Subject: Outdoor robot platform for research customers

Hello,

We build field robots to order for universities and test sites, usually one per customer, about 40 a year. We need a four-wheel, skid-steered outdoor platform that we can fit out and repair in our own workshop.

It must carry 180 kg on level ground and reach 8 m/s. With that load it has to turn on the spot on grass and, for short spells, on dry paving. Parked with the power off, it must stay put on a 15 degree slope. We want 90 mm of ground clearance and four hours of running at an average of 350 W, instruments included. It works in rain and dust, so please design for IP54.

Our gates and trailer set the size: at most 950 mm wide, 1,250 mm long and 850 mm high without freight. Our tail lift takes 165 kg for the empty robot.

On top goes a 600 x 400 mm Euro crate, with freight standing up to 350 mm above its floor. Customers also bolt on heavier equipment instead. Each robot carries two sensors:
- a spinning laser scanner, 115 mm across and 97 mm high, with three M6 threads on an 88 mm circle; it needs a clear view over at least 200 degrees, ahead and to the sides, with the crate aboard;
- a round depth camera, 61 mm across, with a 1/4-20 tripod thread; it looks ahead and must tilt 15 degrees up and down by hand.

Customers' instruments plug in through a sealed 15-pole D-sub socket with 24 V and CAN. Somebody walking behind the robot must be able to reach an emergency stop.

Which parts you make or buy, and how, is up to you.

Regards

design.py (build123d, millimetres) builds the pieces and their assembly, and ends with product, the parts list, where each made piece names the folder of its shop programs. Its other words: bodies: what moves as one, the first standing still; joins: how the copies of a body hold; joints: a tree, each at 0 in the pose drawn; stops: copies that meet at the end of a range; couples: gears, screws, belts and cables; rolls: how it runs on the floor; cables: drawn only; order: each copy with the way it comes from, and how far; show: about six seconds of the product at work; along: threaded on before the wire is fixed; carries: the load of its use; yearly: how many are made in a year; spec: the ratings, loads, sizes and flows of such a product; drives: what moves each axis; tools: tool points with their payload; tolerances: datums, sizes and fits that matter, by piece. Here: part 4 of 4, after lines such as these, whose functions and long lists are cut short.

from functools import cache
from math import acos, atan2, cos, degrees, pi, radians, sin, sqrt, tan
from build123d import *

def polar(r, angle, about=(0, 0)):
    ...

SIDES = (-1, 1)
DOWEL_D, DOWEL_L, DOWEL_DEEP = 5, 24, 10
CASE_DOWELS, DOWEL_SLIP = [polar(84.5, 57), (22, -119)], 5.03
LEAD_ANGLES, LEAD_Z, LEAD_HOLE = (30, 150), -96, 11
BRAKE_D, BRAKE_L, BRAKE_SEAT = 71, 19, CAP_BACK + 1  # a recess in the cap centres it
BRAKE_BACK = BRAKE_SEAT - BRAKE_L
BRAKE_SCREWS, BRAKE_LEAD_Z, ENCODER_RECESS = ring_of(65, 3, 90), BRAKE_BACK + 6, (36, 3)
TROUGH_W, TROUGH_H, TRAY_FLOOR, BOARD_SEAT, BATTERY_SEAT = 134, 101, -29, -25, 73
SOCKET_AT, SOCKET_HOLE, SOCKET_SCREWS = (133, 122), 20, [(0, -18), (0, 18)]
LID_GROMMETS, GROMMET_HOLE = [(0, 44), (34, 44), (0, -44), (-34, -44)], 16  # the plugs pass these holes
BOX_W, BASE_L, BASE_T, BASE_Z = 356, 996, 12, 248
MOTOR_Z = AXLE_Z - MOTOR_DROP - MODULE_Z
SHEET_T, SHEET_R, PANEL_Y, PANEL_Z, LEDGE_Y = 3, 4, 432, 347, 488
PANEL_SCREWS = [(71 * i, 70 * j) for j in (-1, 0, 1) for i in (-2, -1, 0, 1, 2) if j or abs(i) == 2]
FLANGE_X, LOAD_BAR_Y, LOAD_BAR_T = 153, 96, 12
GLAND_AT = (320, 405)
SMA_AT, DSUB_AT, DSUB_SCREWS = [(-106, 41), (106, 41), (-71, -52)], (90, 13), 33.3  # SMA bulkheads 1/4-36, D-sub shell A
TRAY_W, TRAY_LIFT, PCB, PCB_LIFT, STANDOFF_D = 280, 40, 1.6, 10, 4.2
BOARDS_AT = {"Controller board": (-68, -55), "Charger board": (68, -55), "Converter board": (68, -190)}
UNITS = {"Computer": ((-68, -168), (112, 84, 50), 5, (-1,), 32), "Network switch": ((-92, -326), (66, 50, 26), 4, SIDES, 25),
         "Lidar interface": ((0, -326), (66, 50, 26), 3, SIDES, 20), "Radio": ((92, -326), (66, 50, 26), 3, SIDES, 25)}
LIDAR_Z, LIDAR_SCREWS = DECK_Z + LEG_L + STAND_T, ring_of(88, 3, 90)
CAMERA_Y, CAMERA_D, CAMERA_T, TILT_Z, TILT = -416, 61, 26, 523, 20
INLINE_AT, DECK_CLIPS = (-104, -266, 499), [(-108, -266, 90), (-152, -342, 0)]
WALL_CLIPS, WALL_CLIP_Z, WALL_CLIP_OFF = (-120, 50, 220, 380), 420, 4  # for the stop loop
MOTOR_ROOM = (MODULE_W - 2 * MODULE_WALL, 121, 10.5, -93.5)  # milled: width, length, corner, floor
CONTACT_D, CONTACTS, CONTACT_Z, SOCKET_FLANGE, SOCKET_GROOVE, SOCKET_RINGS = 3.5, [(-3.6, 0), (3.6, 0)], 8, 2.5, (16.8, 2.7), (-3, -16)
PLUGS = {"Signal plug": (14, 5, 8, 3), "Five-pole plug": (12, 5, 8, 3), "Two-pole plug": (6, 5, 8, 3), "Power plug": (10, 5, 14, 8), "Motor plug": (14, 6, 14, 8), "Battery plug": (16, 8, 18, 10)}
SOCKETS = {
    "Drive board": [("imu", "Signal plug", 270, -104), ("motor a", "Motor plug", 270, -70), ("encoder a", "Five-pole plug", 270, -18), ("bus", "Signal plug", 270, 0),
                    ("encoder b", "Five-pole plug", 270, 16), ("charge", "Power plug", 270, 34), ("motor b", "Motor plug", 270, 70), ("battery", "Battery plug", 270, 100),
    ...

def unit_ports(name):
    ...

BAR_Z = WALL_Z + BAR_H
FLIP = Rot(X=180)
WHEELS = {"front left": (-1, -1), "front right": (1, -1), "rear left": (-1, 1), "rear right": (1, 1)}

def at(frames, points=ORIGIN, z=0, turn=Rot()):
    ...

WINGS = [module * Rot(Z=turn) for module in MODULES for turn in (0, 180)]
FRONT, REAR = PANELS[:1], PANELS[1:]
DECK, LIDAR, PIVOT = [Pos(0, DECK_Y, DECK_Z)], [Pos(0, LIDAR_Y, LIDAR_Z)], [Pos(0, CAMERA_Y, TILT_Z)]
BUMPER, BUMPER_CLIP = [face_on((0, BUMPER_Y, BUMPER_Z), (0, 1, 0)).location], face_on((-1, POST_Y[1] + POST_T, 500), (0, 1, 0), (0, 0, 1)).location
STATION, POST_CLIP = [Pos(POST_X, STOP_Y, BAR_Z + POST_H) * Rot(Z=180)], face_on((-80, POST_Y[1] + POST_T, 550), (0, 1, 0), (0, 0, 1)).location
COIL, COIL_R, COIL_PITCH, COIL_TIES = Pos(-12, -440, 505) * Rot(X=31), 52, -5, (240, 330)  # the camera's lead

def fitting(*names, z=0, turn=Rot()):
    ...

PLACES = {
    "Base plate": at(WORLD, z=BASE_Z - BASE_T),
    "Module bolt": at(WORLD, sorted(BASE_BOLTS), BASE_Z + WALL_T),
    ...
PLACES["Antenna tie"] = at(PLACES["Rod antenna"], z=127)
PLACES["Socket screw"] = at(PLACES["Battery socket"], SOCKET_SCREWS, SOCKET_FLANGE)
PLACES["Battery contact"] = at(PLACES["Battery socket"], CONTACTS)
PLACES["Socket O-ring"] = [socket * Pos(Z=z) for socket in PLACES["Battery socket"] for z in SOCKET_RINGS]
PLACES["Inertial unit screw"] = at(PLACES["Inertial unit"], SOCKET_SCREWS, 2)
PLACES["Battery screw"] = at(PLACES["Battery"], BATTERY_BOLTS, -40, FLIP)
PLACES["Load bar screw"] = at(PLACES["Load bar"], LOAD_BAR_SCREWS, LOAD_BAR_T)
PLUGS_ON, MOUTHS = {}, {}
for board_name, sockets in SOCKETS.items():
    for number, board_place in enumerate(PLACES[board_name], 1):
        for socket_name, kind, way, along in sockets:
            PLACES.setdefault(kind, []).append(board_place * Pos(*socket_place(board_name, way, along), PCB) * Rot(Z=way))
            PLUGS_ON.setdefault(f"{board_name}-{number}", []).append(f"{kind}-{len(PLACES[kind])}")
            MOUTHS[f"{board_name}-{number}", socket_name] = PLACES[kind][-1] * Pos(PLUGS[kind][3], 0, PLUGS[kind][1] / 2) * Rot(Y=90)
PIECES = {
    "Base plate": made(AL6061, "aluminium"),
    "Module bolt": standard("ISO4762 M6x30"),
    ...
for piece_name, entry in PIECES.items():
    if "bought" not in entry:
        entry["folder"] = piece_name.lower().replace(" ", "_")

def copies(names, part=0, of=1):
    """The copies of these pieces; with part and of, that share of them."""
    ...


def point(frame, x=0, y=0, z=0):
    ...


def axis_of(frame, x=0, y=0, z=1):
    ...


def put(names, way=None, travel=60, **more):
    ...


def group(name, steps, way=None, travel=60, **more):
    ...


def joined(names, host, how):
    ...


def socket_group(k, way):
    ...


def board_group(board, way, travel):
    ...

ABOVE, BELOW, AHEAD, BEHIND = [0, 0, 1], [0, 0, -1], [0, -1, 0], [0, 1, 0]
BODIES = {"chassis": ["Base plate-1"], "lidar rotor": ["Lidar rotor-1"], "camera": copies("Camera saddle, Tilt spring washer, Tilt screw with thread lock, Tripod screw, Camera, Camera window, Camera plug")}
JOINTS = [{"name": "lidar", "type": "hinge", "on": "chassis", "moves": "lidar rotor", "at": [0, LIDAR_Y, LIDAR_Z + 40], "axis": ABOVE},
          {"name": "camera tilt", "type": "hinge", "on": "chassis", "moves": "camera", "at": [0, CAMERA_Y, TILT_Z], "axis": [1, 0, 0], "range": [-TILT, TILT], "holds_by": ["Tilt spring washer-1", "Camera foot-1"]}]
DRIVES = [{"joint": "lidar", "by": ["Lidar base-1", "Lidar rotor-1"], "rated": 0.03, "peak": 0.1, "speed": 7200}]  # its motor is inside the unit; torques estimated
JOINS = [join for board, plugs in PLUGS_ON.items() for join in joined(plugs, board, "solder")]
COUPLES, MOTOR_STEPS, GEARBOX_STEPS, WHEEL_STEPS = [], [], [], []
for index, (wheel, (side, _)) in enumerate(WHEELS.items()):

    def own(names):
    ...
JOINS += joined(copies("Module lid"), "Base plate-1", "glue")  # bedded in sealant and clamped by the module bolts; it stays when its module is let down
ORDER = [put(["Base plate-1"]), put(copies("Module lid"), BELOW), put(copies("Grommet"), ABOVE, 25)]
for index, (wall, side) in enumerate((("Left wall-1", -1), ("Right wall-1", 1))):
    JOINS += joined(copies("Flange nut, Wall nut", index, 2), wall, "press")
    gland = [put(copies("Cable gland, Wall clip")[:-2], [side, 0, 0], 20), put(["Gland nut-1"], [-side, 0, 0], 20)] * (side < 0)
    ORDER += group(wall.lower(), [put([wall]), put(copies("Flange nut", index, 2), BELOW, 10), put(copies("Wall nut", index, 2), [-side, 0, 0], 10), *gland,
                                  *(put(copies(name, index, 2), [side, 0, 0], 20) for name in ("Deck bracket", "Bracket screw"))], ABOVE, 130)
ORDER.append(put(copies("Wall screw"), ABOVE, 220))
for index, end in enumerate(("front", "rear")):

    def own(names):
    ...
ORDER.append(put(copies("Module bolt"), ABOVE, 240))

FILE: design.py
PANEL_STEPS = [
    [*(put(copies(names), AHEAD, 30) for names in ("USB socket, USB insert", "Charge socket, Cap rivet", "Camera socket, Clear flap", "Network socket, Black flap", "Stop socket, Stop plug", "Green lamp, Green lens",
                                                   "Red lamp, Red lens", "Payload socket, Payload socket shell, Payload socket insert", "Service socket, Power switch, Charge lamp, Antenna bulkhead")),
     put([*copies("Large lock nut, Bulkhead nut, Payload socket screw"), *copies("Small lock nut")[:-1]], BEHIND, 30)],
    [put(["Vent plug-1"], BEHIND, 30), put(copies("Small lock nut")[-1:], AHEAD, 30)]]
for index, (panel, outside, inside) in enumerate((("Connector panel-1", AHEAD, BEHIND), ("Rear panel-1", BEHIND, AHEAD))):
    JOINS += joined(copies("Panel nut", index, 2), panel, "press")
    outer_layers = [put(copies(name), outside) for name in ("Antenna plate", "Tie mount") if outside == AHEAD]
    screws = copies("Long panel screw, Panel screw")[index * len(PANEL_SCREWS):][:len(PANEL_SCREWS)]
    ORDER += group(panel.lower(), [put([panel]), put(copies("Panel nut", index, 2), inside, 10), *(put(copies(name, index, 2), outside, 10) for name in ("Panel gasket", "Panel spacer")), *PANEL_STEPS[index],
                                   put(copies("End frame", index, 2), outside), *outer_layers, put(screws, outside)], ABOVE, 250)
JOINS += [*joined(copies("Board standoff, Unit nut"), "Electronics tray-1", "press"), *joined(copies("Battery nut"), "Battery tray-1", "press"),
          *joined(copies("Deck clip"), "Deck-1", "glue"), *joined(copies("Wall clip")[:-2], "Left wall-1", "glue"), *joined(copies("Wall clip")[-2:], "Stop post-1", "glue"),
          ["Antenna tie-1", "Rod antenna-1", "tie"], ["Inline plug-1", "Deck clip-1", "clamp"], ["Carton-1", "Crate-1", "rests"],
          *([*copies(pair), "glue"] for pair in ("Green lens, Green lamp", "Red lens, Red lamp", "Rod antenna, Antenna elbow", "Bumper foam, Bumper carrier"))]  # each of these pairs comes as one bought unit

ORDER += [
    put(copies("Ledge screw with thread lock, Tray post"), ABOVE, 250),
    put(copies("End bar"), ABOVE), put(copies("Frame screw with thread lock", 0, 2), AHEAD), put(copies("Frame screw with thread lock", 1, 2), BEHIND),
    *(put(copies("Bar screw", k, 2), [side, 0, 0]) for k, side in enumerate(SIDES)), {"put": ["Seam sealant-1"], "in_place": "poured"},  # laid with a gun
    *group("electronics", [put(["Electronics tray-1"]), put(copies("Board standoff, Unit nut"), BELOW, 15), *(step for name in BOARDS_AT for step in board_group(f"{name}-1", ABOVE, 20)),
                           put([f"{name}-1" for name in UNITS], ABOVE), put(copies("Board screw, Unit screw"), ABOVE)], ABOVE, 180),
    *group("battery tray", [put(["Battery tray-1"]), put(copies("Battery nut"), BELOW, 25), *socket_group(4, BELOW), put(copies("Socket screw", 4, 5), BELOW, 20)], ABOVE, 190),
    put(copies("Tray screw"), ABOVE, 180), put(["Battery-5"], ABOVE, 180), put(copies("Battery screw", 4, 5), ABOVE, 180),
    *(put(copies(name), ABOVE) for name in ("Cover gasket", "Cover spacer", "Top cover", "Cover screw, Load bar", "Load bar screw")),
    *group("sensor deck", [
        put(["Deck-1"]),
        *group("stand", [put(["Stand top-1"]), put(copies("Stand leg"), BELOW), put(copies("Stand top screw"), ABOVE), put(copies("Lidar base, Lidar window, Lidar cap, Lidar rotor"), ABOVE), put(copies("Lidar screw"), BELOW, 170)], ABOVE, 40),
        put(["Camera foot-1"], ABOVE), put(copies("Stand foot screw with thread lock, Foot screw with thread lock"), BELOW),
        *group("camera", [put(["Camera saddle-1"]), put(copies("Camera, Camera window, Camera plug"), ABOVE), put(["Tripod screw-1"], BELOW)], ABOVE, 40),
        *(put(copies(name, k, 2), [side, 0, 0], 15) for k, side in enumerate(SIDES) for name in ("Tilt spring washer", "Tilt screw with thread lock")),
        put(copies("Deck clip"), ABOVE), put(["Inline plug-1"], [1, 0, 0], 20)], ABOVE, 60),
    put(copies("Deck screw"), ABOVE), put(copies("Deck nut"), BELOW, 18), put(copies("Blade antenna"), AHEAD), put(copies("Antenna elbow, Rod antenna"), AHEAD),
    {"put": copies("Antenna tie, Coil tie"), "in_place": "tied"},
    *group("stop post", [put(["Stop post-1"]), put(copies("Stop station, Emergency stop button"), ABOVE), put(copies("Station screw"), BELOW), put(copies("Wall clip")[-2:], BEHIND)], ABOVE, 60),
    put(copies("Post screw"), ABOVE),
    *group("bumper", [put(copies("Bumper carrier, Bumper foam")), put(copies("Bumper arm"), AHEAD), put(copies("Carrier screw"), AHEAD)], BEHIND, 150),
    *(put(copies("Bumper screw", k, 2), [side, 0, 0], 30) for k, side in enumerate(SIDES)),
    *({"put": copies("Bumper nut", k, 2), "path": [[-side * 18, 0, 0], [0, 70, 0], [0, 0, 250]]} for k, side in enumerate(SIDES)),
    put(copies("Battery")[:4], BELOW, 100), put(copies("Battery screw")[:16], BELOW, 100), *WHEEL_STEPS,
    *(put(copies(name), ABOVE, 240) for name in ("Crate spacer", "Crate", "Crate screw", "Carton"))]


# Cables


def lead(d, *corners, finish="black rubber", first="chassis"):
    """A cable along straight runs, with bends of 3.3 diameters' radius."""
    corners = [Vector(corner) for corner in corners]
    ways = [(b - a).normalized() for a, b in zip(corners, corners[1:])]
    through = [(corners[0], ways[0])]
    for corner, a, b in zip(corners[1:], ways, ways[1:]):
        back = 3.3 * d * tan(radians(a.get_angle(b)) / 2)
        through += [(corner - a * back, a), (corner + b * back, b)] if back > 0.2 else []
    through.append((corners[-1], ways[-1]))
    return {"d": d, "finish": finish, "through": [["chassis" if k else first, [round(v, 2) for v in p], [round(v, 4) for v in way]] for k, (p, way) in enumerate(through)]}


def slack(d, *stations, first="chassis"):
    """A cable that sweeps through these points in these directions."""
    return {"d": d, "finish": "black rubber", "through": [["chassis" if k else first, [round(v, 2) for v in p], [round(v, 4) for v in Vector(way).normalized()]] for k, (p, way) in enumerate(stations)]}


def coil(frame, r, pitch, angles):
    return [(point(frame, *polar(r, a), pitch * a / 360), axis_of(frame, *polar(1, a + 90), 0)) for a in angles]


def drop(d, mouth, high):
    """The corners by which a cable comes down from this height into a plug."""
    bend = point(mouth, z=3.4 * d)
    return [(bend.X, bend.Y, high), bend, mouth.position]


def arch(d, a, b, high=None, finish="black rubber"):
    """From mouth to mouth over the electronics; without a height, level from the first."""
    start = drop(d, a, high)[::-1] if high else [a.position, point(a, z=4 * d)]
    return lead(d, *start, *drop(d, b, high or a.position.Z), finish=finish)


def outward(wing, side, station, radii, angle=LEAD_ANGLES[0]):
    """Points on a lead that leaves a motor at this station, toward a wing's drive board."""
    return [point(wing, side * (MOTOR_ROOM[0] / 2 + station), *polar(r, angle, (0, MOTOR_Z))) for r in radii]


def behind(name, length=16):
    return fitting(name, z=-length, turn=FLIP)[0]


def port(name, end, k):
    return PLACES[name][0] * Pos(unit_ports(name)[k], end * (UNITS[name][1][1] / 2 + UNITS[name][4]), 12) * Rot(X=-90 * end)


def plug(board, name):
    return MOUTHS[f"{board} board-1", name]


RED, BLUE, ORANGE, PALE = "red plastic", "blue plastic", "orange plastic", "grey plastic"
TRAY_GAP, SIGNAL_Z = 16, 13
CABLES = []
for index, wing in enumerate(WINGS):
    mouth = {name: MOUTHS[f"Drive board-{index + 1}", name] for name, *_ in SOCKETS["Drive board"]}
    for side, letter in zip(SIDES, "ab"):
        CABLES.append(lead(6, *outward(wing, side, LEAD_Z + 1, (34.5, 53.2)), point(mouth[f"motor {letter}"], z=7), mouth[f"motor {letter}"].position, finish=ORANGE))
        CABLES.append(lead(2, *outward(wing, side, LEAD_Z - 3.1, (34, 53)), point(mouth[f"heat {letter}"], z=11), mouth[f"heat {letter}"].position, finish=PALE))
        CABLES.append(lead(3.5, *outward(wing, side, BRAKE_BACK - PCB - PLUGS["Signal plug"][1] / 2, (22, 32), 0), point(mouth[f"encoder {letter}"], z=14), mouth[f"encoder {letter}"].position, finish=PALE))
        pole = side * CONTACTS[1][0]
        corners = [(SOCKET_AT[0] + pole, SOCKET_AT[1] - 10), (SOCKET_AT[0] + pole + 2, 46 - pole), (100 - pole, 46 - pole), (100 - pole, 64)]
        heights = [BOARD_SEAT - 1 + CONTACT_Z] * 2 + [BOARD_SEAT + PCB + PLUGS["Battery plug"][1] / 2] * 2
        CABLES.append(lead(4, *(point(wing, *corner, z) for corner, z in zip(corners, heights)), finish=RED if side > 0 else "black rubber"))
    CABLES.append(lead(3, *outward(wing, -1, BRAKE_LEAD_Z, (BRAKE_D / 2,)), point(mouth["brake"], z=20), mouth["brake"].position))
    CABLES.append(lead(3, point(PLACES["Battery socket"][index], 0, 10, SIGNAL_Z), point(mouth["pack"], z=12), mouth["pack"].position, finish=BLUE))
    if index % 2 == 0:
        CABLES.append(lead(3.5, *(point(wing, -SOCKET_AT[0], y, -18.5) for y in (110, 57)), point(mouth["imu"], z=14), mouth["imu"].position, finish=PALE))
    for name, grommet, target, z, finish in (("bus", LID_GROMMETS[0], plug("Controller", f"bus {(1, 0, 2, 3)[index]}"), BASE_Z + 18, BLUE), ("charge", LID_GROMMETS[1], plug("Charger", f"pack {(1, 0, 3, 2)[index]}"), BASE_Z + 8, RED)):
        x, y, _ = point(wing, *grommet)
        CABLES.append(lead(5, mouth[name].position, (x, y, mouth[name].position.Z), (x, y, z), (target.position.X, TRAY_GAP, z), (target.position.X, TRAY_GAP, target.position.Z), target.position, finish=finish))
aux_lead, aux_plug = point(PLACES["Battery socket"][4], 0, 10, CONTACT_Z + 0.5), plug("Charger", "pack 4").position
aux_data, data_plug = point(PLACES["Battery socket"][4], 0, -10, SIGNAL_Z), plug("Controller", "pack").position
payload_back = at(FRONT, [(DSUB_AT[0] + s * 5, DSUB_AT[1]) for s in SIDES], -9, FLIP)
tie_y, gland_y, gland_z = -PANEL_Y - 10.6, -GLAND_AT[0], GLAND_AT[1]
CABLES += [
    lead(5, aux_lead, (92, aux_lead.Y, aux_lead.Z), (aux_plug.X, TRAY_GAP, BASE_Z + 18), (aux_plug.X, TRAY_GAP, aux_plug.Z), aux_plug, finish=RED),
    lead(3, aux_data, (-4, aux_data.Y, aux_data.Z), (data_plug.X, TRAY_GAP, aux_data.Z), (data_plug.X, TRAY_GAP, data_plug.Z), data_plug, finish=BLUE),
    lead(4.5, plug("Charger", "converter").position, plug("Converter", "inlet").position, finish=RED),
    *(arch(4.5, behind("Charge socket", 18) * Pos(X=3 * s), plug("Charger", f"inlet {letter}"), finish=RED) for s, letter in zip(SIDES, "ab")),
    arch(2.5, behind("Charge lamp"), plug("Charger", "lamp"), finish=PALE),
    arch(3, behind("Power switch", 20), plug("Converter", "switch"), finish=PALE),
    arch(3, behind("Stop socket"), plug("Controller", "stop"), 412, "yellow plastic"),
    arch(2.5, behind("Green lamp"), plug("Controller", "panel") * Pos(Y=-3), 372, PALE),
    arch(2.5, behind("Red lamp"), plug("Controller", "panel") * Pos(Y=3), 376, PALE),
    arch(3.5, payload_back[0], plug("Controller", "can"), 400, BLUE),
    arch(4, payload_back[1], plug("Converter", "payload"), finish=RED),
    arch(4, plug("Converter", "controller"), plug("Controller", "supply"), 334, RED),
    arch(4, plug("Converter", "computer"), port("Computer", -1, 4), 334, RED),
    arch(4, plug("Converter", "network"), port("Network switch", 1, 3), 352, RED),
    arch(4, plug("Converter", "lidar"), port("Lidar interface", 1, 2), 334, RED),
    arch(4, plug("Converter", "radio"), port("Radio", 1, 2), 340, RED),
    arch(3.5, plug("Controller", "host"), port("Computer", -1, 2), 360, BLUE),
    arch(4, port("Computer", -1, 3), port("Network switch", 1, 1), 334, BLUE),
    arch(4, port("Lidar interface", 1, 1), port("Network switch", 1, 2), 345, BLUE),
    arch(4, port("Radio", 1, 0), port("Network switch", 1, 0), 360, BLUE),
    arch(4, behind("USB socket"), port("Computer", -1, 1)),
    arch(4, behind("Camera socket", 18), port("Computer", -1, 0), 368),
    arch(4, behind("Service socket"), port("Network switch", -1, 3), finish=BLUE),
    arch(4, behind("Network socket", 18), port("Network switch", -1, 2), 353, BLUE),
    *(arch(2.5, jack, port("Radio", -1, k), high) for jack, k, high in zip(at(FRONT, SMA_AT, -12, FLIP), (1, 2, 0), (418, None, 328))),
    # The lidar's lead, to the inline plug and on through the gland
    lead(6, point(LIDAR[0], 0, 64, 10), (0, -170, LIDAR_Z + 10), (12, -172, 614), (41, -176, 558), (28, -192, 502), (20, INLINE_AT[1], INLINE_AT[2]), (INLINE_AT[0] + 99, *INLINE_AT[1:])),
    lead(6.5, (INLINE_AT[0] - 8, *INLINE_AT[1:]), (-146, *INLINE_AT[1:]), (-152, -322, 499), (-152, -362, 499), (-143, -405, 499), (-158, -462, 493), (-204, -446, 470), (-208, -386, 462), (-222, gland_y, gland_z),
         (-120, gland_y, gland_z), *drop(6.5, port("Lidar interface", -1, 1), gland_z)),
    # The stop loop, along the tie mounts and the left side to the button at the rear
    lead(3, point(fitting("Stop socket")[0], z=30), (62, -471, 385), (80, -456, 330), (86, -446, 300), (82, tie_y, 277), (0, tie_y, 280), (-71, tie_y, 275), (-145, tie_y, 273), (-145, tie_y, 347), (-139, tie_y - 3.4, 404), (-136, tie_y - 4, 424),
         (-129, -471, 446), (-134, -470, 476), (-166, -446, 479), (-190, -440, 464), (-190, -400, 452), (-186, -190, 430),
         *((-BOX_W / 2 - WALL_CLIP_OFF, y, WALL_CLIP_Z) for y in (-150, 400)), (-184, 484, WALL_CLIP_Z), *(point(POST_CLIP, x, 0, WALL_CLIP_OFF) for x in (-70, 25)),
         point(STATION[0], 72, 0, -24), point(STATION[0], 72, 0, 24), point(STATION[0], 46, 0, 24)),
    # The bumper's lead, up the post to the station, where its contacts join the loops
    lead(3, point(BUMPER[0], -1, -30), *(point(BUMPER_CLIP, x, 0, WALL_CLIP_OFF) for x in (-170, 75)),
         point(STATION[0], -72, 0, -24), point(STATION[0], -72, 0, 24), point(STATION[0], -46, 0, 24)),
    # The camera's lead, coiled twice round its foot
    slack(4.5, (point(*PLACES["Camera plug"], z=21), axis_of(*PLACES["Camera plug"])), *coil(COIL, COIL_R, COIL_PITCH, range(210, 901, 30)),
          ((-58, -474, 452), (0.25, 0, -1)), ((-36, -461, 400), (0.42, 0.2, -1)), ((-4, -464, 316), (0.35, -0.15, -1)), ((24, -444.5, 296), (0.3, 1, 0)), first="camera"),
]

product = {
    "name": "Four-wheel skid-steer outdoor mobile robot",
    "yearly": 40,
    "pieces": PIECES,
    "bodies": BODIES,
    "joins": JOINS,
    "joints": JOINTS,
    "stops": [{"joint": "camera tilt", "at": s * TILT, "between": ["Camera saddle-1", "Camera foot-1"]} for s in SIDES],
    "couples": COUPLES,
    # The wheel drives are sized to turn on the spot with the full payload; at speed the boards hold each motor to its peak power
    "drives": DRIVES,
    "rolls": {"along": AHEAD, "wheels": [[f"{wheel} wheel", f"Tyre-{k}"] for k, wheel in enumerate(WHEELS, 1)]},
    # There is no tool: this is the middle of the full payload, which is bolted to the bars in place of the crate
    "tools": [{"on": "Load bar-2", "at": [0, LOAD_BAR_Y, BAR_Z], "payload_kg": 180}],
    "carries": [{"on": copies("Load bar, End bar"), "newtons": 1770}],
    # Rails:
    #   traction, 4 x 73 V, 26 A peak: the pack's own switch, battery socket, two wires of 4 mm2, battery plug, fuse of 30 A, drive board.
    #     A pack precharges and closes only while its board pulls the key contact low, so the bridges are dead when the robot is off and not on charge
    #   payload pack, 73 V, 1.3 A: battery socket, charger board, fuse, converter board; its key is linked on the controller, and
    #     the power switch drives a transistor that turns both converters on
    #   12 V, 3.3 A, converter board: controller, computer, network switch; 24 V, 1.7 A: lidar interface, radio, payload socket
    #   wake line, 12 V: controller, bus cables, each drive board's key transistor and converter; a board holds itself on until its wheels stand
    #   stop loops, two of opposite polarity, 12 V, 2 and 17 mA: controller, stop socket, one contact each of the stop button and the bumper, an off-delay of about 4 s each
    #   run line, 12 V: the first loop, bus cables, each drive's processor; when it drops, the drives brake at once (1.7 s from 8 m/s, loaded) and wait for a new start
    #   gate line, 12 V, 0.1 A: two force-guided relays in series, one for each loop and both read back, bus cables, the high sides' supply and
    #     the pulse buffers. Without it no torque can be driven, the low sides short the windings, and the holding brakes close
    #   brakes, 4 x 73 V, 0.21 A to open and half of that to stay open: drive board, fuse of 1 A, two-pole plug, brake lead, coil, and a low-side
    #     switch whose gate is fed by the gate line. Each drive board works one brake of its axle
    #   charge, 5 x 84 V, each limited to 1.6 A in the external charger: charge socket, a diode and a fuse for each pack, charge cables
    #     Ahead of a second diode, the charge voltage wakes each drive board, which keys its pack: it charges with the robot off and the gate line down
    # Each drive board feeds one winding of both motors of its axle (15 A rated and 30 A peak a phase, 3 x 1.5 mm2, motor plugs), reads both
    # encoders, and derates on the thermistors of these windings (heat plugs) and of its bridges; the first of each module reads the inertial unit.
    # All five packs report charge, heat and faults on CAN (pack plugs, bus cables), and the controller halts the robot before one is empty.
    # The packs end a charge at 90%, which leaves 550 kJ for braking; should one open all the same, its board shorts the windings at 90 V.
    # Springs close the brakes when the robot is parked, stopped or off; to be pushed, it is switched on and told to open them.
    # That needs closed stop loops, so it fails while the bumper or the stop button is pressed.
    # The drive boards let no part of the bumper move backwards faster than 0.25 m/s.
    # There are no fans. The controller lights both lamps and reaches the computer by RS-232;
    # the camera hangs on the computer, the lidar on its interface, the antennas on the radio.
    "cables": CABLES,
    "tolerances": {name: {"general": "ISO 2768-mK", "features": [{"at": [*place, z], "d": d, "size": "H7", "position": 0.03} for place in CASE_DOWELS]} for name, d, z in (("Gear case", DOWEL_D, -5), ("Gear cover", DOWEL_SLIP, 3))},
    "order": ORDER,
    "show": [{"move": {"lidar": 360, "camera tilt": TILT - 2}, "seconds": 0.8}, {"move": {"roll": 900, "lidar": 1440}, "seconds": 2.4},
             {"move": {"lidar": 1800, "camera tilt": -10}, "seconds": 0.8}, {"move": {"roll": 0, "lidar": 2880, "camera tilt": 0}, "seconds": 2.4}],
    "spec": {"size": [842, 1240, None], "grams": 149000,
             "volts": 73, "watts": 350, "run_hours": 4, "ip": 54, "use": "vehicle, outdoor"},
}
